We need a drive module for the syringe pumps in our lab analysers: one unit that moves the plunger of a 10 mL syringe and turns the selector valve above it. We run the analysers ourselves and our own technicians repair them, so they must be able to change the wearing parts of the plunger drive with hand tools and put it back without realigning anything. Figure on 500 modules a year.

The syringe has a 60 mm stroke. The plunger needs up to 150 N at 25 mm/s, in steps of 0.5 µL or finer. Expect about 1,000 fills and dispenses a day for five years. If a line blocks, the drive mustn't break and the host has to be told. The valve takes 1 N m, its ports are 120° apart, and it should get from one to the next in half a second. Fingers must stay out of the works from the sides and the back.

The front is 254 mm high to match its neighbours. You have 75 mm of width and 140 mm behind the front face, not counting our cable, and 3 kg. It hangs on four M4 screws, 50 mm apart across and 235 mm in height, the lower pair 13 mm above the bottom edge. The valve's axis is 228 mm up. The valve has a 22 mm spigot, M3 screws 15 mm to either side, a locating hole for a 3 mm pin 15 mm above, and a 3 mm drive blade set 1 mm off centre. The syringe hangs below it, 20.65 mm in front of the face. With the syringe empty, the plunger's eye is 120.5 mm below the valve's axis, and it moves down to fill. The eye is 7 mm thick and takes a 4.7 mm pin. The host gives 24 V, 80 W at most, and a shared RS-485 line, all through one 15-pole D-sub at the back.

# The design

Ten millilitres over 60 mm is 166.7 mm² of plunger, so 0.5 µL is a 3 µm step. The 150 N acts 20.65 mm in front of the face, on a pin that has to reach out through the front. Whatever guides it sits behind the face and sees a moment as well as a thrust. I put the origin on the front face, in the middle plane, at the soles.

**Room under a 60 mm stroke**

The eye travels from z 107.5 down to 47.5. With 1.5 mm of overrun and 7 mm of carriage below the pin, the carriage comes down to z 39. A motor in line below the screw would need 41 mm plus 12 mm of bearings, and above the screw is the valve drive. So the motor stands beside the screw, shaft down, and a 6 mm toothed belt joins them under the base. The feet are 26 mm high to give the belt its room. Left open, that height would let a finger in to the belt from either side, so side plate and guard reach down between front plate and rear foot, to 1 mm above the soles.

The belt goes from 15 to 30 teeth. With a 4 mm lead, a 1.8° motor step moves the pin 10 µm. Quarter steps give 2.5 µm, or 0.42 µL. Without the reduction the same quarter step would be 0.83 µL.

For the screw I weigh a plain thread with a plastic nut against a preloaded 8 x 4 ball screw. Play of 0.05 mm in a worn plain nut is 8 µL at each reversal, which is 20 steps. The ball screw wins. Its life at 150 N is (1900/150)³, about 2,000 million turns. Five years of 1,000 cycles a day at 30 turns each is 55 million.

At 150 N the screw needs 150 x 0.004/(2π x 0.9) = 0.106 N m, plus about 0.04 of drag. Through the belt at 95% that is 0.077 N m at the motor. I take a 56 mm stepper of 0.55 N m, only 41 mm long, and cap its current at 1.37 A peak. That leaves about 0.14 N m at 750 rpm, ramp included. A smaller frame could do this too, but this one runs at a third of its rated current, 0.97 A r.m.s. against 2.8.

The thrust line is 46 mm ahead of the screw, so the guide takes 150 x 0.046 = 6.9 N m. Two round rods in bushes would turn their play into tilt at the pin. A size 12 rail with a long block takes the moment in one piece. Two cheeks on the carriage straddle the block, and set screws press it against the front one, so the moment passes through that contact and not through the play around the block's screws. A matched back-to-back pair of angular contact bearings holds the screw at the bottom. The top bearing floats against a wave washer.

**A blocked line**

The board's hardware caps the stall thrust at about 400 N, and software can only lower that. For this syringe I set 250 N, which still leaves 48% more torque than 150 N needs.

At 400 N the pin's 5.1 mm shank carries 400 x 11.65 = 4,660 N mm where its flare ends. Around the M3 hole the section is 11.5 mm³, so it sees about 405 MPa. Hardened 420 stainless at 48 HRC yields near 1,300. The screw that carries the eye enters the post with a 3.48 mm ground pilot, so the thread takes hardly any bending. That pilot sees 400 x 3.65/4.14 = 353 MPa against about 1,000.

A 50-slot disc on the screw gives an edge every 3.6° on average. That equals four motor steps, the smallest slip a stepper makes, so the controller sees a stall and reports it. A flag on the carriage marks home. The ends of the slot in the front plate are the hard stops. A ball screw can't wedge there.

**Six to one under 26 mm of headroom**

A 50 mm stepper gives about 0.25 N m running, so 1 N m needs gearing. One 6:1 pair with an 18-tooth pinion of module 0.5 has a wheel 55 mm across, and only 26 mm lie between the valve's axis and the top. Two stages, 24:48 and 18:54, both have 18 mm centres, so the output comes back in line with the motor and the layshaft hangs below. At 85% this gives 0.25 x 6 x 0.85 = 1.3 N m. One port is exactly 400 full steps, where direct drive would need 66.7.

Motor, gear case and index sensor sit on one bent steel bracket. Its screws have 0.5 mm of float each way. A plastic bush in the front plate, whose seat there is cut in one set-up with the valve's, centres the shaft, and the bracket is tightened where it then stands. The off-centre slot takes the blade one way only.

The index disc's upper edge stands 15 mm above the side panels and 3.75 mm above the bracket's legs, where a finger could touch it. A bent steel cap, held by two screws on the near leg, runs over the disc with 1 mm of room.

**Plates, sheet and turned parts**

At 500 a year I don't want a die for each plate, and a casting would still need its bearing seat, rail face and dowel holes machined. So the frame is 6061, milled from flat bar, with a laser-cut side plate and a bent 5052 guard. In steel of the same thickness the frame's 0.85 kg would be 2.5 kg, which takes the module past 4 kg. Bearing housing, encoder hub and valve shaft are turned. The gears are hobbed: the first pair from 42CrMo4 tempered to 30 HRC, the more heavily loaded second pair from case-hardened 16MnCr5.

Screw, nut, rail, bearings, bushes, pulleys, belt, motors and optical forks are bought. One board with both stepper drivers stands on clinched standoffs inside the side plate, with the D-sub at the rear. Motors and sensors are all fixed to the frame, so no cable flexes. The three sensor cables share one clip, and the motor and sensor plugs face the guard.

**Building it, and changing the screw**

Assembly runs upward from the base: bearing unit, rail on its dowelled support, carriage, then the ball screw lowered through the carriage. The nut is tightened only then, with the carriage run down to the fixed bearings, so it settles on the screw's own line. Encoder, bridge, front plate, plunger motor and belt, sensors, valve drive, side plate with board, and guard follow.

To change the screw, a technician slackens the belt, takes off guard, valve drive, sensor plate, bridge, encoder, large pulley and lock nut, and undoes the nut's four screws. The screw lifts out. With the guard off, the large pulley's set screws are reached from that side. Front plate, rail and carriage stay, and dowels, pegs and the guide bush bring the rest back into place. The board is less handy: the gear case covers one of its screws, so it comes off with the side plate.

**Against the brief**

- Thrust and speed: met by calculation, 150 N at 25 mm/s with 48% torque in hand. Stroke: met, 60 mm.
- Step: met, 0.42 µL. How true quarter steps are under load is to be tested.
- Five years: met for the ball screw. Rail, bearings, belt, bushes and gears are to be tested.
- Blocked line: met for the drive at a stall, and reported. If the plunger bottoms at full speed I estimate up to 0.8 kN, against about 1.1 kN where the pin yields; to be tested. At 250 N the syringe sees up to 1.5 MPa, also to be tested.
- Valve: met by calculation, 1.3 N m, if the motor gives half its holding torque at 400 rpm; that is to be tested. At 400°/s a port takes 0.3 s plus 0.1 s of ramp. Gear play is about half a degree at the valve.
- Fingers: met at the sides and back. Side plate and guard leave 1 mm round the belt's space, and the gaps round the disc's cap are under 5 mm. The underside is open, so a finger can still reach the belt from below. The top is open too, and so is the plunger's slot, through which a leaking valve could wet the inside. The belt's underside and the slot aren't settled: we must ask the buyer whether the analyser shields both places. If not, the module needs a cover under the belt and a drip shield below the valve.
- Size: met. Height is 254 mm, width 67.2 mm over screw heads and label, depth 120.6 mm behind the face.
- Mass: met, about 2.7 kg: motors 1.0, frame 0.9, the rest 0.8.
- Mounting, valve, syringe and host plug: met, all on the given sizes.
- Supply: 24 V met; the 80 W limit is to be tested with both motors running.
- RS-485: not shown yet. The D-sub carries a serial port, but the transceiver and the pins for the shared line still have to be specified.
- Repair without realigning: the dowels and the bush bring the parts back into line, which a technician has yet to try. A new belt, screw, fixed bearing or rail means setting the belt's tension again, and all but the belt mean settling the nut too, so there the target is missed. Before release, a spring must draw the plunger motor back to the belt's tension. Its force has still to be worked out, and so has a seat for it in the 12 mm between motor and bearing housing; a trial must then show that the motor slides under it. The buyer has to say whether running the carriage down before tightening the nut's four screws is acceptable. The model doesn't have this spring.

There is no brake: unpowered, friction and detent hold an estimated 120 N, so a fully loaded plunger may creep back. That stays open: either the buyer can live with the creep, or the plunger motor needs a brake. There is no lower limit switch either; the step count and the encoder guard that end.

design.py (build123d, millimetres) builds the pieces and their assembly, and ends with product, the parts list, where each made piece names the folder of its shop programs. Its other words: bodies: what moves as one, the first standing still; joins: how the copies of a body hold; joints: a tree, each at 0 in the pose drawn; stops: copies that meet at the end of a range; couples: gears, screws, belts and cables; cables: drawn only; order: each copy with the way it comes from, and how far; show: about six seconds of the product at work; yearly: how many are made in a year; spec: the ratings, loads, sizes and flows of such a product; drives: what moves each axis; tools: tool points with their payload; unit: two parts of one bought reducer or screw. Part 1 of 3:

FILE: design.py
"""Syringe drive module: a belt-driven ball screw lifts the plunger pin, a geared stepper turns the selector valve.

The origin lies on the front face, in the middle plane, at the soles. The frame's plates are drawn from that datum.
"""

import functools
import math

from build123d import *


# ---- Frame
HEIGHT = 254
DEPTH = 120.6
WIDTH = 65
PLATE = 6.35  # front plate, base and rear foot
FOOT_H = 26
SIDE_T = 3
SIDE_TOP = 231
SKIRT_GAP = 1  # side plate and guard reach down beside the belt, so far clear of front plate, rear foot and the soles' plane
SKIRT_FRONT, SKIRT_REAR = -PLATE - SKIRT_GAP, PLATE - DEPTH + SKIRT_GAP
NOTCH_X, NOTCH_Z = -85, 208  # the side plate's notch beside the valve motor
REBATE_PLAY = 0.2  # at each end of the side plate
NEAR_Y = SIDE_T - WIDTH / 2  # inner face of the side plate
GUARD_T, GUARD_R = 1.5, 1.5  # the guard shuts the far side and the rear
FAR_Y = WIDTH / 2 - GUARD_T  # inner face of the guard
BASE_TOP = FOOT_H + PLATE
BASE_MID = FOOT_H + PLATE / 2
BRIDGE_Z, BRIDGE_T = 198.5, 10
BRIDGE_TOP = BRIDGE_Z + BRIDGE_T
BRIDGE_MID = BRIDGE_Z + BRIDGE_T / 2
INNER_REAR = -38  # rear edge of bridge and guide support
FRAME_M = 2.5  # thread of the frame's screws
FRAME_TAP = 7  # thread depth for the frame's screws
SINK_D = 5.7  # countersink for ISO 10642 M2.5
SINK_IN = 0.05  # the heads lie this far below the face
FRONT_EDGE_SCREWS = [(-PLATE / 2, 65), (-PLATE / 2, 212.5)]
BASE_EDGE_SCREWS = [(-DEPTH / 2 + s * 35, BASE_MID) for s in (1, -1)]
SUPPORT_LINE = -13.8  # two screws and two standoffs hold the guide support along this line
SUPPORT_SIDE_SCREWS = [(SUPPORT_LINE, z) for z in (117.5, 166)]
BRIDGE_EDGE_SCREW = (-34.5, BRIDGE_MID)
SIDE_SCREWS = [*FRONT_EDGE_SCREWS, *BASE_EDGE_SCREWS, *SUPPORT_SIDE_SCREWS, BRIDGE_EDGE_SCREW]
STANDOFF_REAR, STANDOFF_UPPER = -112.7, 191.7
BOARD_STANDOFFS = [(STANDOFF_REAR, 79.8), (STANDOFF_REAR, STANDOFF_UPPER), (-49.9, 208.1)]
SUPPORT_STANDOFFS = [(SUPPORT_LINE, z) for z in (90.3, STANDOFF_UPPER)]
STANDOFFS = [*BOARD_STANDOFFS, *SUPPORT_STANDOFFS]
STANDOFF_AF, STANDOFF_TURN = 4.8, -20  # self-clinching M3 x 6: the head lies flush with the outer face
STANDOFF_M, STANDOFF_L, STANDOFF_D, STANDOFF_HEAD, STANDOFF_NECK, STANDOFF_GROOVE = 3, 6, 4.2, 0.9, 3.8, 0.35
CLINCH_D, BARREL_ROOM, BARREL_DEEP = 4.3, 4.6, 3.3  # a standoff's hole in the side plate, and the room for its barrel in the guide support
LABEL_AT, LABEL_L, LABEL_W, LABEL_R, LABEL_T = (-65, 177.5), 88, 25.4, 3, 0.1
BASE_SCREW_Y, BASE_DOWEL_Y, BRIDGE_SCREW_Y = 22, 16, 14.5  # through the front plate, each side of the middle
FRONT_SCREWS = [(s * y, z) for y, z in ((BASE_SCREW_Y, BASE_MID), (BRIDGE_SCREW_Y, BRIDGE_MID)) for s in (-1, 1)]
DOWELS = [(s * BASE_DOWEL_Y, BASE_MID) for s in (-1, 1)]
DOWEL_D, DOWEL_L, DOWEL_DEEP = 3, 12, 6.5  # ISO 2338
DOWEL_FIT = 0.02  # reamed so much under to hold a pin, and over to slip on it
PEG_D, PEG_L, PEG_MOUTH, PEG_HOLE = 2, 6, 2.4, 2.1  # ISO 2338 pins that place the index disc and the sensor plate; the last is their hole in those
GUARD_PLAY, GUARD_TUCK, GUARD_SLOT = 0.4, 1, 3  # at its edges; its reach into the side plate's rebate; its screw slots and holes
GUARD_SCREWS = [*FRONT_EDGE_SCREWS, *BASE_EDGE_SCREWS]
VENT_W, VENT_L, VENT_PITCH, VENTS, VENT_Z = 3, 30, 6, 7, (60, 184)  # air enters by the plunger motor and leaves under the valve motor
HOOD_H, HOOD_Y = 44, -9  # notch for the hood of the host's plug
FOOT_X = PLATE / 2 - DEPTH
FOOT_SCREW_Y = (-22, 0, 22)
SOLE_Y, SOLE_M, SOLE_TAP = (-22, 22), 3, 7  # mounting threads in both soles
MOUNT_HOLES, MOUNT_M = [(s * 25, z) for z in (13, 248) for s in (-1, 1)], 4  # panel mounting threads
LEAD_IN = 0.4  # chamfer on bores, spigots and shaft ends
# Bored and reamed fits, spigots and threads are masked for anodising, so their sizes hold on the finished piece.

# ---- Plunger axis
SCREW_X = -25.4
PIN_Z = 107.5  # at home, the top of the stroke
STROKE = 60  # 10 mL in a 14.57 bore
OVERRUN = 1.5  # to the hard stops
POST_D, POST_END, POST_FLARE = 9.5, 7, 2  # the post's thick part ends so far ahead of the face
SHANK_D, SHANK_END = 5.1, 17
EYE_D, EYE_L = 4.7, 7.3  # the shoulder that carries the plunger's eye
HEAD_D, HEAD_L = 8, 4
PIN_PILOT_D, PIN_PILOT_L, PIN_ROOT_R = 3.5, 5, 0.2  # the screw's ground pilot carries the thrust into the post
PIN_BORE_L, PIN_MOUTH = PIN_PILOT_L + 0.5, 0.25
PIN_M, PIN_STUD, PIN_TAP = 3, 10, 11  # the thread lies behind the pilot
HEAD_SLOT_W, HEAD_SLOT_DEEP, HEAD_TURN = 1.5, 1.5, 105
POST_SEAT_D, POST_SEAT_L, PRESS = 8, 10, 0.02  # a ground seat in a reamed hole
SYRINGE_X = SHANK_END + EYE_L / 2
SLOT_W = 10.5  # in the front plate; its ends are the hard stops
SLOT_L = STROKE + 2 * OVERRUN + POST_D
SLOT_Z = PIN_Z - STROKE / 2

RAIL_L, RAIL_Z, RAIL_PITCH, RAIL_HOLES = 120, 100, 25, 5  # size 12 miniature rail
RAIL_W, RAIL_H, RAIL_WAIST, RAIL_SINK = 12, 8, 10, 4.5
SLIDE_M = 3  # screws of rail, block and nut
BLOCK_W, BLOCK_L, BLOCK_STEEL, BLOCK_H, BLOCK_GAP, BLOCK_PITCH, BLOCK_TAP = 27, 45.4, 32.4, 13, 3, 20, 3.5
RAIL_SCREW_Z = [RAIL_Z + (k - (RAIL_HOLES - 1) / 2) * RAIL_PITCH for k in range(RAIL_HOLES)]
SUPPORT_T, SUPPORT_LIP = 6.5, 2  # under the rail, and the datum shoulder beside it
RAIL_Y = NEAR_Y + SUPPORT_T
SUPPORT_Y = NEAR_Y + SUPPORT_T / 2
SUPPORT_SCREWS = [(x, SUPPORT_Y) for x in (-18.5, -30)]  # into both ends of the support
# Two dowels at each end hold the rail parallel to the line through the screw's bearings
LOWER_DOWELS, UPPER_DOWELS = [(x, SUPPORT_Y) for x in (-11, -35)], [(x, SUPPORT_Y) for x in (-9.2, -24)]

CARRIAGE_L, CARRIAGE_BELOW, CARRIAGE_ABOVE = 34, 7, 47  # heights from the pin
CARRIAGE_W = -2 * (RAIL_Y + BLOCK_H)
CARRIAGE_BORE, BLOCK_UP = 11.5, 18.5  # the block's middle above the pin
BLOCK_SCREWS = [(sx * BLOCK_PITCH / 2, BLOCK_UP + sz * BLOCK_PITCH / 2) for sz in (-1, 1) for sx in (-1, 1)]
CBORE_D, CBORE_DEEP = 6, 3  # for ISO 4762 M3
# Two cheeks straddle the block and take the pin's moment: set screws in the rear one press the block against the front one
CHEEK_H, CHEEK_PLAY, CHEEK_SCREW_PITCH = 6, 0.2, 24
CHEEK_SCREWS = [(-(CARRIAGE_W + CHEEK_H) / 2, BLOCK_UP + s * CHEEK_SCREW_PITCH / 2) for s in (-1, 1)]

LEAD, THREAD_D, THREAD_TO, BALL_D = 4, 8, 172, 1.5  # ball screw 8 x 4, right hand
NUT_Z = PIN_Z + CARRIAGE_ABOVE
NUT_D, NUT_BODY, NUT_FLANGE_D, NUT_FLANGE_W, NUT_FLANGE_T, NUT_PCD = 15, 16, 28, 19, 4, 22  # its steel nut
NUT_SCREWS = [(NUT_PCD / 2 * math.cos(math.radians(a)), NUT_PCD / 2 * math.sin(math.radians(a))) for a in (30, 150, 210, 330)]
NUT_PLAY = 0.5  # in the carriage, so that the nut follows the screw until it is tightened

BEARING_BORE, BEARING_OD, BEARING_W = 6, 17, 6  # a pair of 706, matched back to back: the lock nut closes their preload
BEARING_Z = 23.7
SHOULDER_Z = BEARING_Z + 2 * BEARING_W
RETAINER_GAP = 0.6  # the outer rings stand so far out of the housing, so the retainer clamps a pair that is 0.5 under its width
HOUSING_D, HOUSING_FLANGE, HOUSING_LIP, HOUSING_LIP_D = 21, 34, 2, 14.4
HOUSING_PCD, RETAINER_T = 26.5, 2.5
HOUSING_SCREWS = [(HOUSING_PCD / 2 * math.cos(math.radians(a)), HOUSING_PCD / 2 * math.sin(math.radians(a))) for a in range(45, 360, 90)]
SLIP = 0.02  # taken off a shaft or spigot that slides into its bore
SEAT_PLAY = 0.01  # of a bearing ring that is pushed on by hand: seats H7, top journal g6
COLLAR_D, COLLAR_L, SPACER_L, SPACER_BORE = 9, 3, 2, 6.1
THREAD_FROM = SHOULDER_Z + COLLAR_L
LOCK_PITCH, LOCK_NUT_AF, LOCK_NUT_T = 0.75, 10, 3  # ISO 4035 M6 x 0.75
STEM_D, FLAT_DEEP = 6.5, 0.5
TOP_BORE, TOP_OD, TOP_W, TOP_Z = 5, 16, 5, 201  # a floating 625
CIRCLIP_GROOVE, CIRCLIP_SLOT, CIRCLIP_T, CIRCLIP_LAND = 16.8, 1.1, 1, 1.2  # DIN 472 16 x 1
WAVE_H, WAVE_FREE, TOP_HOLE = 0.9, 1.5, 12  # the wave washer as fitted and free, and the hole above it
SCREW_TOP = TOP_Z + TOP_W + 0.5

BELT_PITCH, BELT_TEETH, BELT_W, BELT_Z = 3, 61, 6, 14.7  # HTD 183-3M, pitch and length
BELT_BACK, BELT_LAND = 0.8, 0.38  # each side of the pitch line
BELT_TOOTH = [(0.35, 1.15), (0.65, 0.94), (0.88, 0.55), (1.0, 0)]
BIG_TEETH, SMALL_TEETH, CENTRES = 30, 15, 57.3
GROOVE_W, GROOVE_DEEP, TOOTH_TIP_R, PULLEY_FACE = 2, 1.3, 0.3, 7.4
PULLEY_Z = BELT_Z - PULLEY_FACE / 2
PULLEY_TOP = BELT_Z + PULLEY_FACE / 2
HUB_D, HUB_L = 19, 7
HUB_BORE, RIM_BORE = 5, 14
HUB_TURN = -70  # where the first set screw points
SMALL_HUB_D, FLANGE_T = 19, 1.2
SET_M = 3
MOTOR_X = SCREW_X - CENTRES
MOTOR_TRAVEL = 2  # for belt tension
SHAFT_D = 6.35
# NEMA 23 face: pattern 47.14, pilot 38.1
PLUNGER_MOTOR = dict(side=56.4, length=41, flange=5, front=11, rear=12, notch=18.8, flat=15, pattern=47.14, thread=5, pilot=38.1, boss=1.6, shaft=21, shaft_d=SHAFT_D)
MOTOR_SCREWS = [(MOTOR_X + s * PLUNGER_MOTOR["pattern"] / 2, s * PLUNGER_MOTOR["pattern"] / 2) for s in (-1, 1)]
MOTOR_OPENING = PLUNGER_MOTOR["pilot"] + 0.2

# ---- Valve axis
VALVE_Z = 228
VALVE_MOTOR = dict(side=50.8, length=54.5, flange=4.6, front=11, rear=14, notch=18, flat=14.3, pattern=41, thread=4, pilot=22, boss=3.5, shaft=12.5, shaft_d=5)
CAP_TAB, TAB_R, GROMMET = 3.3, 1.5, (8, 3.5, 1.5)  # the caps' round-tipped tabs reach over the stack
STACK_R, SEAM_AT, SEAM_D = 2, 8, 0.5  # the blend at the stack's corners, and the seam along each of its flats
VALVE_MOTOR_SCREWS = [(sx * VALVE_MOTOR["pattern"] / 2, sy * VALVE_MOTOR["pattern"] / 2) for sy in (1, -1) for sx in (-1, 1)]
BRACKET_L, BRACKET_T, BRACKET_R = 56.5, 2, 2
BRACKET_W, BRACKET_H, LEG_H = 57, 52, 28.5
LEG_Y = 21.5  # outer face of the legs and of the sensor plate
RELIEF_W = 1.5  # between ears and legs, wide enough for the laser
RELIEF_IN = 1  # how far the relief runs past the bend
BRACKET_HOLE = VALVE_MOTOR["pilot"] + 0.4
BRACKET_SCREWS = [(sy * 25.7, sz * 9) for sz in (1, -1) for sy in (-1, 1)]
BRACKET_CLEAR, BRACKET_SINK = 3.5, 2.4  # pan heads in wide holes: the drive floats by 0.5 each way, and the guide bush places it
VALVE_MOTOR_X = -PLATE - BRACKET_L
VALVE_PILOT, VALVE_PILOT_DEEP, VALVE_LEAD_IN, VALVE_SCREW_Y, VALVE_M = 22, 2, 0.6, 15, 3  # the valve's seat
VALVE_PIN_UP, VALVE_PIN_L = 15, 10  # a dowel lets the valve on one way only
GUIDE_OD, GUIDE_L, GUIDE_FLANGE, GUIDE_T, GUIDE_PLAY = 12, 5, 18, 1, 0.05  # the bush that centres the shaft in that seat

MODULE, BACKLASH = 0.5, 0.04
PINION_TEETH, LAY_WHEEL_TEETH, LAY_PINION_TEETH, WHEEL_TEETH = 24, 48, 18, 54  # 6:1
LAY_DROP = MODULE * (PINION_TEETH + LAY_WHEEL_TEETH) / 2
CASE_W, CASE_UP, CASE_DOWN, CASE_R = 32, 17, 34, 4
CASE_L, CAVITY_L, CAVITY_D, LAY_CAVITY_D = 19, 15.5, 29, 26
NOSE_D, NOSE_L = 20, 9
COVER_T, COVER_SPIGOT = 3, 1.5
CASE_SCREWS = [(s * (CASE_W / 2 - CASE_R), y) for y in (CASE_UP - CASE_R, CASE_R - CASE_DOWN) for s in (-1, 1)]
CASE_DOWEL, CASE_DOWEL_D, CASE_DOWEL_L, CASE_DOWEL_DEEP = (13.5, -10.3), 2.5, 8, 5.5  # clocks the cover, which lines up the layshaft's bushes
CASE_X = VALVE_MOTOR_X + BRACKET_T + COVER_T
BUSH_BORE, BUSH_OD, BUSH_L, BUSH_FLANGE, BUSH_T = 8, 10, 5.5, 15, 1
BUSH_SINK, BUSH_RECESS, END_FLOAT, RUN = 2.5, 15.5, 0.2, 0.03  # float at each end of a shaft; play of a running fit
LAY_BUSH_BORE, LAY_BUSH_OD, LAY_BUSH_L = 4, 5.5, 4  # flush with the outer faces of cover and housing
KNURL_GRIP = 0.06  # a knurl stands so much over its bore
PINION_X, PINION_HUB_D, PINION_HUB_L, PINION_W = CASE_X - 1.2, 10.5, 4.8, 4.4
PINION_BORE = VALVE_MOTOR["shaft_d"]
LAY_JOURNAL_L, LAY_BOSS_D, LAY_BOSS_L, LAY_SEAT_D, LAY_WHEEL_W = 3.8, 6.2, 2.7, 6.5, 4
LAY_X = CASE_X - COVER_T + LAY_BUSH_L + END_FLOAT
LAY_L = COVER_T + CASE_L - 2 * (LAY_BUSH_L + END_FLOAT)  # between its shoulders
WHEEL_W, WHEEL_L, WHEEL_HUB_D, WHEEL_R = 6, 8, 13, 0.5  # across its teeth; with its hub; the last rounds its inside corners for the quench
WHEEL_X = CASE_X + CAVITY_L + BUSH_SINK - BUSH_T - END_FLOAT - WHEEL_L
# A hexagon carries the wheel's torque; a screw and washer, sunk in its back, draw it against the journal's shoulder
HEX_AF, HEX_CORNERS, HEX_MOUTH, HEX_LEAD_IN = 6, 6.7, 6.6, 0.6
WHEEL_M, WHEEL_TAP, WHEEL_RECESS_D, WHEEL_RECESS, WHEEL_DRAW = 3, 6.5, 10, 2, 0.2  # the shaft ends so far short of the washer
HEX_L = WHEEL_L - WHEEL_RECESS - WHEEL_DRAW
VALVE_SHAFT_X = WHEEL_X + WHEEL_L - HEX_L
JOURNAL_L = CASE_L + NOSE_L - CAVITY_L - BUSH_SINK + 2 * BUSH_T + 2 * END_FLOAT
COUPLER_D, THRUST_D, THRUST_L, DISC_SEAT_D, DISC_SEAT_L = 10, 12, 1.4, 20, 4
BLADE_W, BLADE_DEEP, BLADE_OFFSET = 3, 6, 1  # the slot lies off centre, so the valve's blade enters one way only
BLADE_LEAD_IN, BLADE_LEAD_ANGLE = 0.8, 30  # on both edges of the slot
COUPLER_OUT = 4  # the shaft ends so far ahead of the face, which keeps its slot clear of the guide bush
VALVE_SHAFT_L = COUPLER_OUT - VALVE_SHAFT_X
DISC_SEAT_END = HEX_L + JOURNAL_L + THRUST_L + DISC_SEAT_L

# ---- Sensors and board
THIN = 0.5  # discs and flag
DISC_M, FORK_M, CLIP_M, BOARD_HOLE = 2, 2.5, 4, 3.2  # their screws' threads, and the board's holes
DISC_D, DISC_BORE, DISC_SCREW_R = 36, 10.1, 7.25
WINDOW_FROM, WINDOW_TO = 14.7, 17
ENCODER_SLOTS, ENCODER_SLOT_W = 50, 0.9
INDEX_SLOTS, INDEX_SLOT_W, INDEX_WIDE = 12, 1, 3
ENCODER_Z, ENCODER_HUB_L, ENCODER_SPIGOT, ENCODER_SET_Z = 185, 9, 1.5, 4
ENCODER_TURN = HUB_TURN + 180  # its set screw points away from the guide
ENCODER_HUB_Z = ENCODER_Z - THIN / 2 - ENCODER_HUB_L
INDEX_X = VALVE_SHAFT_X + DISC_SEAT_END + THIN / 2
INDEX_PEG = (DISC_SCREW_R, 0)  # under the wide window: the disc goes on one way only
DISC_CAP_T, DISC_CAP_R, DISC_CAP_L, DISC_CAP_PITCH = 1.5, 1.5, 24, 16  # keeps fingers from the index disc's upper edge; the last is its screws' pitch
DISC_CAP_UP, DISC_CAP_LOW, DISC_CAP_SCREW_UP = DISC_D / 2 + 1, 5, 9.5  # its underside, lower edge and screws above the valve's axis
FORK_L, FORK_W, FORK_PITCH, FORK_EAR, FORK_BODY = 24.6, 6.3, 19, 2.5, 12.3
FORK_REACH, FORK_BACK, FORK_GAP, FORK_FLOOR, FORK_CABLE = 7.8, 6.5, 3.2, 1.5, 4.5
WINDOW_L, WINDOW_W = FORK_BODY + 0.5, FORK_W + 0.5
FLAG_W, FLAG_STEP = 12, 1  # the flag slides along a step in the carriage's back, which keeps it square
FLAG_UP, FLAG_PITCH, FLAG_TRAVEL = 16, 24, 2  # its lower screw above the pin
FLAG_SEAT = FLAG_STEP - CARRIAGE_L / 2
FLAG_SCREWS = [FLAG_UP, FLAG_UP + FLAG_PITCH]
HOME_X, HOME_Z = SCREW_X + FLAG_SEAT - THIN / 2, 160
VANE_FROM, VANE_TO, VANE_FOOT, VANE_WAY = 11, 18, 10, 5  # the last is the vane's way through the sensor plate
VANE_TOP = HOME_Z + 0.5 - PIN_Z - FLAG_UP
SENSOR_T, SENSOR_FRONT, SENSOR_REAR, SENSOR_BOTTOM, SENSOR_STEP = 2.5, -14, -69, 153, 194
SENSOR_SCREW_X, SENSOR_PEG_X, PEG_DEEP, PEG_PILOT_DEEP = (-22.5, -30), (-17.5, -35), 3.5, 4.5  # in the bridge
DRIVER_NOTCH = 8  # the way to the upper standoff's screw
CLIP_X, CLIP_Z, CLIP_D, CLIP_T, CLIP_REACH = -63, 178, 5, 1.2, 10.5
BOARD_X, BOARD_Z, BOARD_W, BOARD_H, BOARD_T = -45, 75.5, 72, 120.5, 1.6  # its front and lower edges, and its sizes
BOARD_TAB, BOARD_CUT, BOARD_BAY, BOARD_R = (10, 17), (32, 55), 2.5, 1  # a tab up to the top standoff, the free corner cut off, a bay for the host's plug
BOARD_Y = STANDOFF_L - WIDTH / 2
BOARD_HOLES = [(BOARD_X - x, z - BOARD_Z) for x, z in BOARD_STANDOFFS]
XH = dict(pitch=2.5, length=12.4, front=3.4, back=2.35, high=7, mated=9.8, hole=0.95)  # JST XH, 4 poles, 3 A
PH = dict(pitch=2, length=9.9, front=2.8, back=1.7, high=6, mated=8, hole=0.75)  # JST PH, 4 poles
MOTOR_SOCKETS = [(47.5, v) for v in (8, BOARD_H - 8)]  # plunger, valve
SENSOR_SOCKETS = [(32, v) for v in (106.5, 98.5, 90.5)]  # index, encoder, home
ADDRESS_AT, ADDRESS_HOLE = (13.5, 92.5), 9  # the address switch, and the way to it through guard and sensor plate
ADDRESS_WAY = (BOARD_X - ADDRESS_AT[0], BOARD_Z + ADDRESS_AT[1])
DSUB_AT, DSUB_PITCH, DSUB_ROWS, DSUB_EDGE, DSUB_FIXING = (BOARD_W - BOARD_BAY, 60), 2.77, 2.84, 7.7, 33.3  # DA-15
DSUB_PINS = [(-DSUB_EDGE - DSUB_ROWS, (k - 3.5) * DSUB_PITCH) for k in range(8)] + [(-DSUB_EDGE, (k - 3) * DSUB_PITCH) for k in range(7)]
DSUB_LOCKS = [(-DSUB_EDGE - DSUB_ROWS / 2, s * DSUB_FIXING / 2) for s in (-1, 1)]

# ---- Standard threads: pitch, tapping drill, clearance hole
PITCH = {2: 0.4, 2.5: 0.45, 3: 0.5, 4: 0.7, 5: 0.8}
CORE = {2: 1.6, 2.5: 2.05, 3: 2.5, 4: 3.3}
CLEAR = {2: 2.4, 2.5: 2.9, 3: 3.4, 4: 4.5, 5: 5.5}

# The way a piece's own +z points
DOWN, NEAR, FAR, FORWARD, REARWARD, BACKSIDE = (180, 0, 0), (90, 0, 0), (-90, 0, 0), (90, 90, 0), (90, -90, 0), (90, 180, 0)
ON_FLOOR = (Align.CENTER, Align.CENTER, Align.MIN)
HANGING = (Align.CENTER, Align.CENTER, Align.MAX)


# ---- Features that many pieces share

def turned(*profile):
    """A solid of revolution about z, through the points (radius, z)."""
    with BuildPart() as solid:
        with BuildSketch(Plane.XZ):
            with BuildLine():
                Polyline(*profile, close=True)
            make_face()
        revolve(axis=Axis.Z)
    return solid.part


def ring(bore, outside, z0, z1, edge=0.0):
    """A plain ring; edge chamfers its four corners."""
    a, b = bore / 2, outside / 2
    if not edge:
        return turned((a, z0), (b, z0), (b, z1), (a, z1))
    return turned((a + edge, z0), (b - edge, z0), (b, z0 + edge), (b, z1 - edge), (b - edge, z1), (a + edge, z1), (a, z1 - edge), (a, z0 + edge))


def hexagon(af):
    with BuildSketch() as section:
        RegularPolygon(af / 2, 6, major_radius=False)
    return section.sketch


def drill_point(d):
    return d / 2 / math.tan(math.radians(59))


def pilot_depth(m, depth):
    """The tapping drill goes two pitches deeper than the thread."""
    return depth + 2 * PITCH[m]


@functools.cache
def tapped(m, depth):
    """Room of a blind tapped hole, down from z = 0."""
    r, deep = CORE[m] / 2, pilot_depth(m, depth)
    return turned((0, 0), (m / 2, 0), (m / 2, -depth), (r, -depth), (r, -deep), (0, -deep - drill_point(CORE[m])))


@functools.cache
def countersunk(depth):
    """Room of a countersunk hole for a frame screw, down from z = 0."""
    top, r = SINK_D / 2, CLEAR[FRAME_M] / 2
    return turned((0, 0), (top, 0), (r, r - top), (r, -depth), (0, -depth))


@functools.cache
def dowel_hole(d=DOWEL_D, depth=DOWEL_DEEP):
    """Room of a blind reamed hole that slips on a dowel, down from z = 0."""
    r, pilot, deep = (d + DOWEL_FIT) / 2, d - 0.2, depth + 0.6
    return turned((0, 0), (r + 0.3, 0), (r, -0.3), (r, -depth), (pilot / 2, -depth), (pilot / 2, -deep), (0, -deep - drill_point(pilot)))


def peg_seat():
    """Room of a blind reamed hole that holds a peg, down from z = 0."""
    r, pilot, reamed = (PEG_D - DOWEL_FIT) / 2, PEG_D - 0.2, PEG_PILOT_DEEP - 0.5
    return turned((0, 0), (PEG_MOUTH / 2, 0), (r, r - PEG_MOUTH / 2), (r, -reamed), (pilot / 2, -reamed), (pilot / 2, -PEG_PILOT_DEEP), (0, -PEG_PILOT_DEEP - drill_point(pilot)))


def rod(d, length):
    """Room of a plain hole, down from z = 0."""
    return turned((0, 0), (d / 2, 0), (d / 2, -length), (0, -length))


def cut(room, way, *points):
    """Takes the room out of the piece being built at each point, its mouth facing that way."""
    with Locations(*[Location(p, way) for p in points]):
        add(room, mode=Mode.SUBTRACT)


def radial(radius, z, angle):
    """A place on a hub's rim, its +z pointing outward."""
    return Rot(0, 0, angle) * Location((radius, 0, z), (0, 90, 0))


def gear_radii(teeth):
    """Root and tip radius."""
    return MODULE * (teeth / 2 - 1.25), MODULE * (teeth / 2 + 1)


def gear_outline(teeth):
    """Involute spur teeth of 20 degrees, one centred on +x."""
    pitch_r, (root, tip) = MODULE * teeth / 2, gear_radii(teeth)
    base = pitch_r * math.cos(math.radians(20))
    involute = lambda r: math.tan(a := math.acos(min(base / r, 1))) - a
    half = lambda r: (math.pi * MODULE / 2 - BACKLASH) / (2 * pitch_r) + involute(pitch_r) - involute(r)
    at = lambda r, a: (r * math.cos(a), r * math.sin(a))
    start, step = max(base, root), 2 * math.pi / teeth
    with BuildSketch() as outline:
        with BuildLine():
            for k in range(teeth):
                for s in (-1, 1):
                    ThreePointArc(*[at(r, k * step + s * half(r)) for r in (start, pitch_r, tip)])
                    if start > root:
                        Line(at(root, k * step + s * half(root)), at(start, k * step + s * half(start)))
                Line(at(tip, k * step - half(tip)), at(tip, k * step + half(tip)))
                Line(at(root, k * step + half(root)), at(root, (k + 1) * step - half(root)))
        make_face()
    return outline.sketch


def pulley_radius(teeth):
    return teeth * BELT_PITCH / (2 * math.pi) - BELT_LAND


def pulley_groove(teeth):
    """The middle of the groove on +x, and the middle of the rounded tooth tip beside it."""
    middle, tip = pulley_radius(teeth) - GROOVE_DEEP + GROOVE_W / 2, pulley_radius(teeth) - TOOTH_TIP_R
    x = (middle ** 2 + tip ** 2 - (GROOVE_W / 2 + TOOTH_TIP_R) ** 2) / (2 * middle)
    return Vector(middle, 0), Vector(x, math.sqrt(tip ** 2 - x ** 2))


def pulley_outline(teeth):
    """Round-bottomed grooves for the HTD 3M belt, one centred on +x."""
    middle, tip = pulley_groove(teeth)
    flank, land = middle + (tip - middle).normalized() * GROOVE_W / 2, tip.normalized() * pulley_radius(teeth)
    with BuildSketch() as outline:
        with BuildLine():
            for k in range(teeth):
                at = lambda p, side=1, ahead=0: Vector(p.X, side * p.Y).rotate(Axis.Z, 360 * (k + ahead) / teeth)
                RadiusArc(at(land, -1), at(flank, -1), -TOOTH_TIP_R)
                ThreePointArc(at(flank, -1), at(middle - Vector(GROOVE_W / 2, 0)), at(flank))
                RadiusArc(at(flank), at(land), -TOOTH_TIP_R)
                RadiusArc(at(land), at(land, -1, 1), -pulley_radius(teeth))
        make_face()
    return outline.sketch


# ---- Frame

def make_front_plate():
    """Its face is z = 0; x runs across the pump and y up."""
    with BuildPart() as plate:
        with BuildSketch():
            Rectangle(WIDTH, HEIGHT, align=(Align.CENTER, Align.MIN))
            with Locations((NEAR_Y, (FOOT_H + SIDE_TOP) / 2)):  # rebate for the side plate
                Rectangle(SIDE_T, SIDE_TOP - FOOT_H + 2 * REBATE_PLAY, align=(Align.MAX, Align.CENTER), mode=Mode.SUBTRACT)
            with Locations((FAR_Y, (FOOT_H + SIDE_TOP) / 2)):  # and for the guard
                Rectangle(GUARD_T, SIDE_TOP - FOOT_H + 2 * REBATE_PLAY, align=(Align.MIN, Align.CENTER), mode=Mode.SUBTRACT)
            with Locations((0, SLOT_Z)):
                SlotOverall(SLOT_L, SLOT_W, rotation=90, mode=Mode.SUBTRACT)
        extrude(amount=-PLATE)
        with Locations((0, VALVE_Z)):
            CounterBoreHole(GUIDE_OD / 2, VALVE_PILOT / 2, VALVE_PILOT_DEEP)
            add(turned((0, 0), (VALVE_PILOT / 2 + VALVE_LEAD_IN, 0), (VALVE_PILOT / 2, -VALVE_LEAD_IN), (0, -VALVE_LEAD_IN)), mode=Mode.SUBTRACT)
            with Locations((-VALVE_SCREW_Y, 0), (VALVE_SCREW_Y, 0)):
                Hole(VALVE_M / 2)
            with Locations(*BRACKET_SCREWS):
                CounterBoreHole(BRACKET_CLEAR / 2, CBORE_D / 2, BRACKET_SINK)
        with Locations(Location((0, VALVE_Z, -PLATE), DOWN)):
            CounterSinkHole(GUIDE_OD / 2, GUIDE_OD / 2 + LEAD_IN, counter_sink_angle=90)
        with Locations(*MOUNT_HOLES):
            Hole(MOUNT_M / 2)
        with Locations(*DOWELS, (0, VALVE_Z + VALVE_PIN_UP)):
            Hole((DOWEL_D - DOWEL_FIT) / 2)
        cut(countersunk(PLATE), (0, 0, 0), *[(y, z, 0) for y, z in FRONT_SCREWS])
        cut(tapped(FRAME_M, FRAME_TAP), (0, -90, 0), *[(NEAR_Y, z, x) for x, z in FRONT_EDGE_SCREWS])
        cut(tapped(FRAME_M, FRAME_TAP), (0, 90, 0), *[(FAR_Y, z, x) for x, z in FRONT_EDGE_SCREWS])
        cut(tapped(SOLE_M, SOLE_TAP), NEAR, *[(y, 0, -PLATE / 2) for y in SOLE_Y])
    return plate.part


def side_outline():
    with BuildSketch() as outline:
        Polygon((0, FOOT_H), (0, SIDE_TOP), (NOTCH_X, SIDE_TOP), (NOTCH_X, NOTCH_Z), (-DEPTH, NOTCH_Z), (-DEPTH, FOOT_H),
                (SKIRT_REAR, FOOT_H), (SKIRT_REAR, SKIRT_GAP), (SKIRT_FRONT, SKIRT_GAP), (SKIRT_FRONT, FOOT_H), align=None)
    return outline.sketch


TUCK_W, TUCK_DEEP = GUARD_T + GUARD_PLAY, GUARD_TUCK + GUARD_PLAY


def clinch_shape(d):
    """A clinch standoff's hexagon head, the groove that the plate's metal flows into, and its barrel, up from z = 0."""
    r, neck, groove = d / 2, STANDOFF_NECK / 2, STANDOFF_HEAD + STANDOFF_GROOVE
    with BuildPart() as shape:
        extrude(hexagon(STANDOFF_AF), amount=STANDOFF_HEAD)
        add(turned((0, 0), (neck, 0), (neck, groove), (r, groove), (r, STANDOFF_L), (0, STANDOFF_L)))
    return shape.part


def make_side_plate(clinched=True):
    """Its inner face is z = 0; a rebate along the rear edge backs the guard. The standoffs' heads sink their own seats, and the metal closes on their barrels."""
    with BuildPart() as plate:
        extrude(side_outline(), amount=SIDE_T, dir=(0, 0, 1))
        cut(countersunk(SIDE_T), (0, 0, 0), *[(x, z, SIDE_T) for x, z in SIDE_SCREWS])
        with Locations(*[Location((x, z, SIDE_T), DOWN) * Rot(0, 0, STANDOFF_TURN) for x, z in STANDOFFS]):
            if clinched:
                add(clinch_shape(STANDOFF_D - PRESS), mode=Mode.SUBTRACT)
            else:
                Hole(CLINCH_D / 2)
        with Locations((-DEPTH, FOOT_H)):
            Box(TUCK_W, NOTCH_Z - FOOT_H, TUCK_DEEP, align=Align.MIN, mode=Mode.SUBTRACT)
    return plate.part


GUARD_BEND, GUARD_LOW = GUARD_R + GUARD_T - DEPTH, BASE_TOP + GUARD_PLAY


def guard_side_outline():
    """The far side, up to its bend; the front plate's screws stand in open slots."""
    front, low, top = -GUARD_PLAY, FOOT_H + GUARD_PLAY, SIDE_TOP - GUARD_PLAY
    with BuildSketch() as outline:
        Polygon((front, low), (front, top), (NOTCH_X, top), (NOTCH_X, NOTCH_Z), (GUARD_BEND, NOTCH_Z), (GUARD_BEND, GUARD_LOW), (SKIRT_REAR, GUARD_LOW),
                (SKIRT_REAR, SKIRT_GAP), (SKIRT_FRONT, SKIRT_GAP), (SKIRT_FRONT, low), align=None)
        fillet([v for v in outline.vertices() if v.X > GUARD_BEND + 1], GUARD_R)
        with Locations(*[(x + PLATE / 2, z) for x, z in FRONT_EDGE_SCREWS]):
            SlotCenterToCenter(PLATE + 2 * GUARD_PLAY, GUARD_SLOT, mode=Mode.SUBTRACT)
        with Locations(*BASE_EDGE_SCREWS):
            Circle(GUARD_SLOT / 2, mode=Mode.SUBTRACT)
        with Locations(ADDRESS_WAY):
            Circle(ADDRESS_HOLE / 2, mode=Mode.SUBTRACT)
    return outline.sketch


def guard_rear_outline():
    """The rear, from its bend on; x = 0 is the far side's outer face."""
    bend, end, hood = -GUARD_R - GUARD_T, NEAR_Y - GUARD_TUCK - WIDTH / 2, HOOD_Y - WIDTH / 2
    with BuildSketch() as outline:
        with Locations((end, GUARD_LOW)):
            Rectangle(bend - end, NOTCH_Z - GUARD_LOW, align=Align.MIN)
        with Locations((hood, BOARD_Z + DSUB_AT[1])):
            Rectangle(WIDTH, HOOD_H, align=(Align.MAX, Align.CENTER), mode=Mode.SUBTRACT)
        fillet([v for v in outline.vertices() if v.X < bend - 1], GUARD_R)
        with Locations(*[(-WIDTH / 2, z) for z in VENT_Z]):
            with GridLocations(VENT_PITCH, 0, VENTS, 1):
                SlotOverall(VENT_L, VENT_W, rotation=90, mode=Mode.SUBTRACT)
    return outline.sketch


def make_guard():
    """Keeps fingers from the carriage, the screw and the belt; the outer face of its far side is z = 0."""
    with BuildPart() as guard:
        extrude(guard_side_outline(), amount=GUARD_T, dir=(0, 0, 1))
        with BuildSketch(Plane.XZ.offset(-GUARD_LOW)):
            with Locations((GUARD_BEND, GUARD_R + GUARD_T)):
                Circle(GUARD_R + GUARD_T)
                Circle(GUARD_R, mode=Mode.SUBTRACT)
                Rectangle(WIDTH, WIDTH, align=Align.MAX, mode=Mode.INTERSECT)
        extrude(amount=GUARD_LOW - NOTCH_Z)
        with BuildSketch(Plane(origin=(-DEPTH, 0, 0), x_dir=(0, 0, -1), z_dir=(1, 0, 0))):
            add(guard_rear_outline())
        extrude(amount=GUARD_T)
    return guard.part


def label_outline():
    with BuildSketch() as outline:
        RectangleRounded(LABEL_L, LABEL_W, LABEL_R)
    return outline.sketch


def make_label():
    with BuildPart() as label:
        extrude(label_outline(), amount=LABEL_T)
    return label.part


def make_base():
    """Its underside is z = 0."""
    with BuildPart() as base:
        with BuildSketch():
            with Locations((-DEPTH, NEAR_Y)):
                Rectangle(DEPTH - PLATE, FAR_Y - NEAR_Y, align=Align.MIN)
            with Locations((MOTOR_X, 0)):
                SlotCenterToCenter(MOTOR_TRAVEL, MOTOR_OPENING, mode=Mode.SUBTRACT)
            with Locations(*MOTOR_SCREWS):
                SlotCenterToCenter(MOTOR_TRAVEL, CLEAR[PLUNGER_MOTOR["thread"]], mode=Mode.SUBTRACT)
        extrude(amount=PLATE)
        with Locations((SCREW_X, 0, PLATE)):
            CounterSinkHole(HOUSING_D / 2, HOUSING_D / 2 + LEAD_IN, counter_sink_angle=90)
            with Locations(*HOUSING_SCREWS):
                Hole(FRAME_M / 2)
        with Locations(*LOWER_DOWELS):
            Hole((DOWEL_D - DOWEL_FIT) / 2)
        cut(countersunk(PLATE), (0, 0, 0), *[(FOOT_X, y, PLATE) for y in FOOT_SCREW_Y])
        cut(countersunk(PLATE), DOWN, *[(x, y, 0) for x, y in SUPPORT_SCREWS])
        cut(tapped(FRAME_M, FRAME_TAP), NEAR, *[(x, NEAR_Y, PLATE / 2) for x, z in BASE_EDGE_SCREWS])
        cut(tapped(FRAME_M, FRAME_TAP), FAR, *[(x, FAR_Y, PLATE / 2) for x, z in BASE_EDGE_SCREWS])
        cut(tapped(FRAME_M, FRAME_TAP), FORWARD, *[(-PLATE, s * BASE_SCREW_Y, PLATE / 2) for s in (-1, 1)])
        cut(dowel_hole(), FORWARD, *[(-PLATE, s * BASE_DOWEL_Y, PLATE / 2) for s in (-1, 1)])
    return base.part


def make_rear_foot():
    with BuildPart() as foot:
        Box(PLATE, WIDTH, FOOT_H, align=ON_FLOOR)
        cut(tapped(FRAME_M, FRAME_TAP), (0, 0, 0), *[(0, y, FOOT_H) for y in FOOT_SCREW_Y])
        cut(tapped(SOLE_M, SOLE_TAP), DOWN, *[(0, y, 0) for y in SOLE_Y])
    return foot.part


def make_guide_support():
    """Stands between base and bridge; the rail lies against its shoulder."""
    shoulder, lip = SCREW_X + RAIL_W / 2, RAIL_Y + SUPPORT_LIP
    with BuildPart() as support:
        with BuildSketch(Plane.XY.offset(BASE_TOP)):
            Polygon((INNER_REAR, NEAR_Y), (-PLATE, NEAR_Y), (-PLATE, lip), (shoulder, lip), (shoulder, RAIL_Y), (INNER_REAR, RAIL_Y), align=None)
        extrude(amount=BRIDGE_Z - BASE_TOP)
        cut(rod(SLIDE_M, SUPPORT_T), FAR, *[(SCREW_X, RAIL_Y, z) for z in RAIL_SCREW_Z])
        cut(rod(FRAME_M, SUPPORT_T + SUPPORT_LIP), FAR, *[(x, lip, z) for x, z in SUPPORT_SIDE_SCREWS])
        with Locations(*[Location((x, lip, z), FAR) for x, z in SUPPORT_STANDOFFS]):
            CounterBoreHole(CLEAR[STANDOFF_M] / 2, CBORE_D / 2, CBORE_DEEP)
        cut(rod(BARREL_ROOM, BARREL_DEEP), NEAR, *[(x, NEAR_Y, z) for x, z in SUPPORT_STANDOFFS])
        cut(tapped(FRAME_M, FRAME_TAP), DOWN, *[(x, y, BASE_TOP) for x, y in SUPPORT_SCREWS])
        cut(tapped(FRAME_M, FRAME_TAP), (0, 0, 0), *[(x, y, BRIDGE_Z) for x, y in SUPPORT_SCREWS])
        cut(dowel_hole(), DOWN, *[(x, y, BASE_TOP) for x, y in LOWER_DOWELS])
        cut(dowel_hole(), (0, 0, 0), *[(x, y, BRIDGE_Z) for x, y in UPPER_DOWELS])
    return support.part


BRIDGE_FAR, TOP_SEAT = LEG_Y - SENSOR_T, TOP_Z + TOP_W + WAVE_H - BRIDGE_Z


def make_bridge():
    """Its underside is z = 0; the top bearing floats in its seat, between wave washer and circlip, and lifts off the screw with it."""
    far, seat, r = BRIDGE_FAR, TOP_SEAT, (TOP_OD + SEAT_PLAY) / 2
    with BuildPart() as bridge:
        with Locations((INNER_REAR, NEAR_Y)):
            Box(-PLATE - INNER_REAR, far - NEAR_Y, BRIDGE_T, align=Align.MIN)
        room = turned((0, 0), (r + LEAD_IN, 0), (r, LEAD_IN), (r, seat), (TOP_HOLE / 2, seat), (TOP_HOLE / 2, BRIDGE_T), (0, BRIDGE_T))
        cut(room, (0, 0, 0), (SCREW_X, 0, 0))
        cut(rod(CIRCLIP_GROOVE, CIRCLIP_SLOT), (0, 0, 0), (SCREW_X, 0, CIRCLIP_LAND + CIRCLIP_SLOT))
        cut(countersunk(BRIDGE_T), (0, 0, 0), *[(x, y, BRIDGE_T) for x, y in SUPPORT_SCREWS])
        cut(tapped(FRAME_M, FRAME_TAP), NEAR, (BRIDGE_EDGE_SCREW[0], NEAR_Y, BRIDGE_T / 2))
        cut(tapped(FRAME_M, FRAME_TAP), FAR, *[(x, far, BRIDGE_T / 2) for x in SENSOR_SCREW_X])
        cut(peg_seat(), FAR, *[(x, far, BRIDGE_T / 2) for x in SENSOR_PEG_X])
        cut(tapped(FRAME_M, FRAME_TAP), FORWARD, *[(-PLATE, s * BRIDGE_SCREW_Y, BRIDGE_T / 2) for s in (-1, 1)])
        with Locations(*UPPER_DOWELS):
            Hole((DOWEL_D - DOWEL_FIT) / 2)
    return bridge.part


# ---- Plunger axis

HOUSING_TOP, HOUSING_SEAT = SHOULDER_Z - RETAINER_GAP - BASE_TOP, BEARING_Z - BASE_TOP


def make_bearing_housing():
    """The underside of its flange is z = 0."""
    top, seat = HOUSING_TOP, HOUSING_SEAT
    end, spigot, bore = seat - HOUSING_LIP, (HOUSING_D - SLIP) / 2, (BEARING_OD + SEAT_PLAY) / 2
    with BuildPart() as housing:
        add(turned((HOUSING_LIP_D / 2, end), (spigot - LEAD_IN, end), (spigot, end + LEAD_IN), (spigot, 0), (HOUSING_FLANGE / 2, 0), (HOUSING_FLANGE / 2, top),
                   (bore + LEAD_IN, top), (bore, top - LEAD_IN), (bore, seat), (HOUSING_LIP_D / 2, seat)))
        with Locations(*HOUSING_SCREWS):
            Hole(CLEAR[FRAME_M] / 2)
    return housing.part


def retainer_outline():
    with BuildSketch() as outline:
        Circle(HOUSING_FLANGE / 2)
        Circle(HOUSING_LIP_D / 2, mode=Mode.SUBTRACT)
    return outline.sketch


def make_bearing_retainer():
    with BuildPart() as retainer:
        extrude(retainer_outline(), amount=RETAINER_T)
        cut(countersunk(RETAINER_T), (0, 0, 0), *[(x, y, RETAINER_T) for x, y in HOUSING_SCREWS])
    return retainer.part


def make_bearing_spacer():
    with BuildPart() as spacer:
        add(ring(SPACER_BORE, COLLAR_D, 0, SPACER_L))
    return spacer.part


NUT_SEAT, NUT_TAP, FLAG_TAP = NUT_BODY + 0.5, 7, 5.5  # depths in the carriage


def make_carriage():
    """The origin lies on the screw's axis, level with the pin. The post's press fit leaves 135 MPa round its seat, half the yield of 6061."""
    top, front, side = CARRIAGE_ABOVE, CARRIAGE_L / 2, CARRIAGE_W / 2
    datum, rear, tip, c = BLOCK_W / 2, -BLOCK_W / 2 - CHEEK_PLAY, -side - CHEEK_H, LEAD_IN
    with BuildPart() as carriage:
        with BuildSketch(Plane.XY.offset(top)):
            Polygon((front, side), (FLAG_SEAT, side), (FLAG_SEAT, -FLAG_W / 2), (-front, -FLAG_W / 2), (-front, tip), (rear - c, tip), (rear, tip + c), (rear, -side),
                    (datum, -side), (datum, tip + c), (datum + c, tip), (front, tip), align=None)
        extrude(amount=-top - CARRIAGE_BELOW)
        with Locations((0, 0, top)):
            CounterBoreHole(CARRIAGE_BORE / 2, (NUT_D + NUT_PLAY) / 2, NUT_SEAT)
            CounterSinkHole(CARRIAGE_BORE / 2, (NUT_D + NUT_PLAY) / 2 + c, counter_sink_angle=90)
        with Locations(Location((front, 0, 0), FORWARD)):
            CounterSinkHole(POST_SEAT_D / 2, POST_SEAT_D / 2 + c, depth=front, counter_sink_angle=90)
        with Locations(*[Location((x, side, z), FAR) for x, z in BLOCK_SCREWS]):
            CounterBoreHole(CLEAR[SLIDE_M] / 2, CBORE_D / 2, CBORE_DEEP)
        cut(tapped(SLIDE_M, NUT_TAP), (0, 0, 0), *[(x, y, top) for x, y in NUT_SCREWS])
        cut(tapped(FRAME_M, FLAG_TAP), REARWARD, *[(FLAG_SEAT, 0, z) for z in FLAG_SCREWS])
        cut(rod(SET_M, front + rear), REARWARD, *[(-front, y, z) for y, z in CHEEK_SCREWS])
    return carriage.part


POST_X = SCREW_X + CARRIAGE_L / 2


def make_plunger_post():
    """Its shoulder, which seats on the carriage, is z = 0. At 48 HRC it yields at 1300 MPa; the shank bears 410 at the peak thrust, and 800 if the plunger bottoms at full speed."""
    seat, thick, end = (POST_SEAT_D + PRESS) / 2, POST_END - POST_X, SHANK_END - POST_X
    with BuildPart() as post:
        add(turned((0, -POST_SEAT_L), (seat - LEAD_IN, -POST_SEAT_L), (seat, 2 * LEAD_IN - POST_SEAT_L), (seat, 0), (POST_D / 2, 0), (POST_D / 2, thick), (SHANK_D / 2, thick), (SHANK_D / 2, end), (0, end)))
        fillet([e for e in post.edges().filter_by(GeomType.CIRCLE) if abs(e.radius - SHANK_D / 2) < 0.01 and abs(e.arc_center.Z - thick) < 0.01], POST_FLARE)
        cut(tapped(PIN_M, PIN_TAP), (0, 0, 0), (0, 0, end))
        with Locations((0, 0, end)):
            CounterSinkHole(PIN_PILOT_D / 2, PIN_PILOT_D / 2 + PIN_MOUTH, depth=PIN_BORE_L, counter_sink_angle=90)
    return post.part


PIN_RELIEF_D, PIN_RELIEF_L = 2.3, 1.1


def make_plunger_screw():
    """Its shoulder, which seats on the post, is z = 0. At 38 HRC it yields at 1000 MPa; the pilot bears 350 at the peak thrust, even if the screw is slack."""
    r, pilot, neck, top, c = PIN_M / 2, (PIN_PILOT_D - SLIP) / 2, PIN_RELIEF_D / 2, EYE_L + HEAD_L, LEAD_IN
    thread_end = -PIN_PILOT_L - PIN_RELIEF_L
    with BuildPart() as screw:
        add(turned((0, -PIN_STUD), (r - c, -PIN_STUD), (r, c - PIN_STUD), (r, thread_end), (neck, thread_end), (neck, -PIN_PILOT_L), (r, -PIN_PILOT_L), (pilot, pilot - r - PIN_PILOT_L), (pilot, 0),
                   (EYE_D / 2, 0), (EYE_D / 2, EYE_L), (HEAD_D / 2 - c, EYE_L), (HEAD_D / 2, EYE_L + c), (HEAD_D / 2, top - 2 * c), (HEAD_D / 2 - 2 * c, top), (0, top)))
        fillet([e for e in screw.edges().filter_by(GeomType.CIRCLE) if abs(e.radius - pilot) < 0.01 and abs(e.arc_center.Z) < 0.01], PIN_ROOT_R)
        with Locations((0, 0, top)):
            Box(HEAD_SLOT_W, 2 * HEAD_D, HEAD_SLOT_DEEP, align=HANGING, mode=Mode.SUBTRACT)
    return screw.part

def flag_outline():
    """The origin lies on the lower screw; the long edge at -x runs on the carriage's step."""
    half, top = FLAG_W / 2, FLAG_PITCH + FLAG_W / 2
    with BuildSketch() as outline:
        Polygon((-half, -half), (half, -half), (half, VANE_FOOT), (VANE_TO, VANE_FOOT + VANE_TO - half), (VANE_TO, VANE_TOP), (VANE_FROM, VANE_TOP), (VANE_FROM, top), (-half, top), align=None)
        fillet(outline.vertices(), 1)
        with Locations((0, 0), (0, FLAG_PITCH)):
            SlotCenterToCenter(FLAG_TRAVEL, CLEAR[FRAME_M], rotation=90, mode=Mode.SUBTRACT)
    return outline.sketch


def make_home_flag():
    with BuildPart() as flag:
        extrude(flag_outline(), amount=THIN, dir=(0, 0, 1))
    return flag.part


def set_screw_holes(outside, z, *angles):
    with Locations(*[radial(outside / 2, z, a) for a in angles]):
        add(rod(SET_M, outside / 2), mode=Mode.SUBTRACT)


# ---- Valve axis

BEND_X = LEG_Y - BRACKET_T - BRACKET_R  # where the legs leave the motor plate
FORK_UP = INDEX_X - VALVE_MOTOR_X  # the index fork's place along the far leg


def motor_plate_outline():
    """The bracket's flat part: four ears for the motor, a tongue for the gear case, and a bay for each leg."""
    with BuildSketch() as outline:
        RectangleRounded(BRACKET_W, BRACKET_H, BRACKET_R)
        with Locations((0, -CASE_DOWN / 2)):
            RectangleRounded(CASE_W, CASE_DOWN, CASE_R)
        with Locations(*[(s * (BEND_X + BRACKET_W / 2), 0) for s in (-1, 1)]):
            Rectangle(BRACKET_W, LEG_H, mode=Mode.SUBTRACT)
        with Locations(*[(sx * (BEND_X - RELIEF_IN - RELIEF_W / 2 + BRACKET_W / 4), sy * (LEG_H + RELIEF_W) / 2) for sx in (-1, 1) for sy in (-1, 1)]):
            SlotOverall(BRACKET_W / 2, RELIEF_W, mode=Mode.SUBTRACT)
        Circle(BRACKET_HOLE / 2, mode=Mode.SUBTRACT)
        with Locations(*VALVE_MOTOR_SCREWS):
            Circle(CLEAR[VALVE_MOTOR["thread"]] / 2, mode=Mode.SUBTRACT)
    return outline.sketch


def make_valve_bracket():
    """A hat section; the motor bears on z = 0."""
    t, r, inner, foot = BRACKET_T, BRACKET_R, LEG_Y - BRACKET_T, BRACKET_L - BRACKET_T
    with BuildPart() as bracket:
        with BuildSketch(Plane.XZ):
            with BuildLine():
                Line((BEND_X, t), (BEND_X, 0))
                CenterArc((BEND_X, t + r), r + t, -90, 90)
                Line((LEG_Y, t + r), (LEG_Y, foot - r))
                CenterArc((LEG_Y + r, foot - r), r, 90, 90)
                Polyline((LEG_Y + r, foot), (BRACKET_W / 2, foot), (BRACKET_W / 2, BRACKET_L), (LEG_Y + r, BRACKET_L))
                CenterArc((LEG_Y + r, foot - r), r + t, 90, 90)
                Line((inner, foot - r), (inner, t + r))
                CenterArc((BEND_X, t + r), r, -90, 90)
            make_face()
        extrude(amount=LEG_H / 2, both=True)
        mirror(about=Plane.YZ)
        extrude(motor_plate_outline(), amount=t)
        with Locations((LEG_Y, 0, FORK_UP)):  # for the index fork
            Box(3 * t, WINDOW_W, WINDOW_L, mode=Mode.SUBTRACT)
        cut(rod(FORK_M, t), (0, 90, 0), *[(LEG_Y, 0, FORK_UP + s * FORK_PITCH / 2) for s in (-1, 1)])
        cut(rod(FORK_M, t), (0, -90, 0), *[(-LEG_Y, DISC_CAP_SCREW_UP, FORK_UP + s * DISC_CAP_PITCH / 2) for s in (-1, 1)])
        cut(rod(FRAME_M, t), (0, 0, 0), *[(x, y, BRACKET_L) for x, y in BRACKET_SCREWS])
        cut(countersunk(t), DOWN, *[(x, y, 0) for x, y in CASE_SCREWS])
    return bracket.part


def make_disc_cap():
    """An angle that stands on the bracket's near leg and runs over the index disc to the far one; its rear edge is z = 0."""
    t, r = DISC_CAP_T, DISC_CAP_R
    with BuildPart() as cap:
        with BuildSketch():
            RectangleRounded(2 * (LEG_Y + t), 2 * (DISC_CAP_UP + t), r + t)
            RectangleRounded(2 * LEG_Y, 2 * DISC_CAP_UP, r, mode=Mode.SUBTRACT)
            with Locations((LEG_Y - r, DISC_CAP_LOW)):
                Rectangle(WIDTH, WIDTH, align=(Align.MAX, Align.MIN), mode=Mode.INTERSECT)
        extrude(amount=DISC_CAP_L)
        cut(rod(CLEAR[FORK_M], t), (0, -90, 0), *[(-LEG_Y - t, DISC_CAP_SCREW_UP, (DISC_CAP_L + s * DISC_CAP_PITCH) / 2) for s in (-1, 1)])
    return cap.part


def case_outline():
    with BuildSketch() as outline:
        with Locations((0, (CASE_UP - CASE_DOWN) / 2)):
            RectangleRounded(CASE_W, CASE_UP + CASE_DOWN, CASE_R)
    return outline.sketch


CASE_TAP = 8


def make_gear_housing():
    """Open toward the motor at z = 0; the nose carries the output bushes."""
    with BuildPart() as housing:
        extrude(case_outline(), amount=CASE_L)
        add(turned((0, CASE_L), (NOSE_D / 2, CASE_L), (NOSE_D / 2, CASE_L + NOSE_L), (0, CASE_L + NOSE_L)))
        Cylinder(CAVITY_D / 2, CAVITY_L, align=ON_FLOOR, mode=Mode.SUBTRACT)
        with Locations((0, -LAY_DROP)):
            Cylinder(LAY_CAVITY_D / 2, CAVITY_L, align=ON_FLOOR, mode=Mode.SUBTRACT)
        Cylinder(BUSH_RECESS / 2, CAVITY_L + BUSH_SINK, align=ON_FLOOR, mode=Mode.SUBTRACT)
        with Locations((0, 0, CASE_L + NOSE_L), Location((0, 0, CAVITY_L + BUSH_SINK), DOWN)):  # chamfers clear the bends of the bushes' flanges
            CounterSinkHole(BUSH_OD / 2, BUSH_OD / 2 + BUSH_T, counter_sink_angle=90)
        with Locations((0, -LAY_DROP, CASE_L)):
            CounterSinkHole(LAY_BUSH_OD / 2, LAY_BUSH_OD / 2 + LEAD_IN, counter_sink_angle=90)
        cut(dowel_hole(CASE_DOWEL_D, CASE_DOWEL_DEEP), DOWN, (*CASE_DOWEL, 0))
        cut(tapped(FRAME_M, CASE_TAP), DOWN, *[(x, y, 0) for x, y in CASE_SCREWS])
    return housing.part


def make_gear_cover():
    """Centres the housing on the motor's pilot; its inner face is z = 0."""
    with BuildPart() as cover:
        extrude(case_outline(), amount=-COVER_T)
        Cylinder((CAVITY_D - 2 * SLIP) / 2, COVER_SPIGOT, align=ON_FLOOR)
        chamfer(cover.edges().group_by(Axis.Z)[-1], LEAD_IN)
        with Locations(Location((0, 0, -COVER_T), DOWN)):
            CounterSinkHole(VALVE_MOTOR["pilot"] / 2, VALVE_MOTOR["pilot"] / 2 + LEAD_IN, counter_sink_angle=90)
        with Locations(Location((0, -LAY_DROP, -COVER_T), DOWN)):
            CounterSinkHole(LAY_BUSH_OD / 2, LAY_BUSH_OD / 2 + LEAD_IN, counter_sink_angle=90)
        with Locations(CASE_DOWEL):
            Hole((CASE_DOWEL_D - DOWEL_FIT) / 2)
        with Locations(*CASE_SCREWS):
            Hole(CLEAR[FRAME_M] / 2)
    return cover.part


def make_motor_pinion():
    with BuildPart() as pinion:
        Cylinder(PINION_HUB_D / 2, PINION_HUB_L, align=ON_FLOOR, rotation=(0, 0, 180))
        with BuildSketch(Plane.XY.offset(PINION_HUB_L)):
            add(gear_outline(PINION_TEETH))
        extrude(amount=PINION_W)
        with Locations(Location((0, 0, 0), DOWN)):
            CounterSinkHole(PINION_BORE / 2, PINION_BORE / 2 + 0.3, counter_sink_angle=90)
        set_screw_holes(PINION_HUB_D, PINION_HUB_L / 2, 0)
    return pinion.part


def make_layshaft_pinion():
    """Solid with its two journals; the shoulder toward the cover is z = 0, and the wheel is pressed on the knurled seat."""
    journal, seat, teeth_z, c = (LAY_BUSH_BORE - RUN) / 2, (LAY_SEAT_D + KNURL_GRIP) / 2, LAY_BOSS_L + LAY_WHEEL_W, LEAD_IN
    start, end = -LAY_JOURNAL_L, LAY_L + LAY_JOURNAL_L
    with BuildPart() as pinion:
        add(turned((0, start), (journal - c, start), (journal, start + c), (journal, 0), (LAY_BOSS_D / 2, 0), (LAY_BOSS_D / 2, LAY_BOSS_L - c), (seat, LAY_BOSS_L), (seat, teeth_z),
                   (journal, teeth_z), (journal, end - c), (journal - c, end), (0, end)))
        with BuildSketch(Plane.XY.offset(teeth_z)):
            add(gear_outline(LAY_PINION_TEETH))
        extrude(amount=LAY_L - teeth_z)
    return pinion.part


def make_layshaft_wheel():
    with BuildPart() as wheel:
        extrude(gear_outline(LAY_WHEEL_TEETH), amount=LAY_WHEEL_W)
        with Locations((0, 0, LAY_WHEEL_W)):
            CounterSinkHole(LAY_SEAT_D / 2, LAY_SEAT_D / 2 + 0.3, counter_sink_angle=90)
    return wheel.part


def make_valve_wheel():
    """Its back is z = 0; the hub runs against the inner bush."""
    with BuildPart() as wheel:
        extrude(gear_outline(WHEEL_TEETH), amount=WHEEL_W)
        Cylinder(WHEEL_HUB_D / 2, WHEEL_L, align=ON_FLOOR)
        Cylinder(WHEEL_RECESS_D / 2, WHEEL_RECESS, align=ON_FLOOR, mode=Mode.SUBTRACT)
        corners = ((WHEEL_HUB_D / 2, WHEEL_W), (WHEEL_RECESS_D / 2, WHEEL_RECESS))
        fillet([e for e in wheel.edges().filter_by(GeomType.CIRCLE) for r, z in corners if e.is_closed and abs(e.radius - r) < 0.01 and abs(e.arc_center.Z - z) < 0.01], WHEEL_R)
        with BuildSketch() as bore:
            add(hexagon(HEX_AF))
            fillet(bore.vertices(), WHEEL_R)
        extrude(amount=WHEEL_L, mode=Mode.SUBTRACT)
        cut(turned((0, 0), (HEX_MOUTH / 2, 0), (0, -HEX_MOUTH / 2)), (0, 0, 0), (0, 0, WHEEL_L))
    return wheel.part
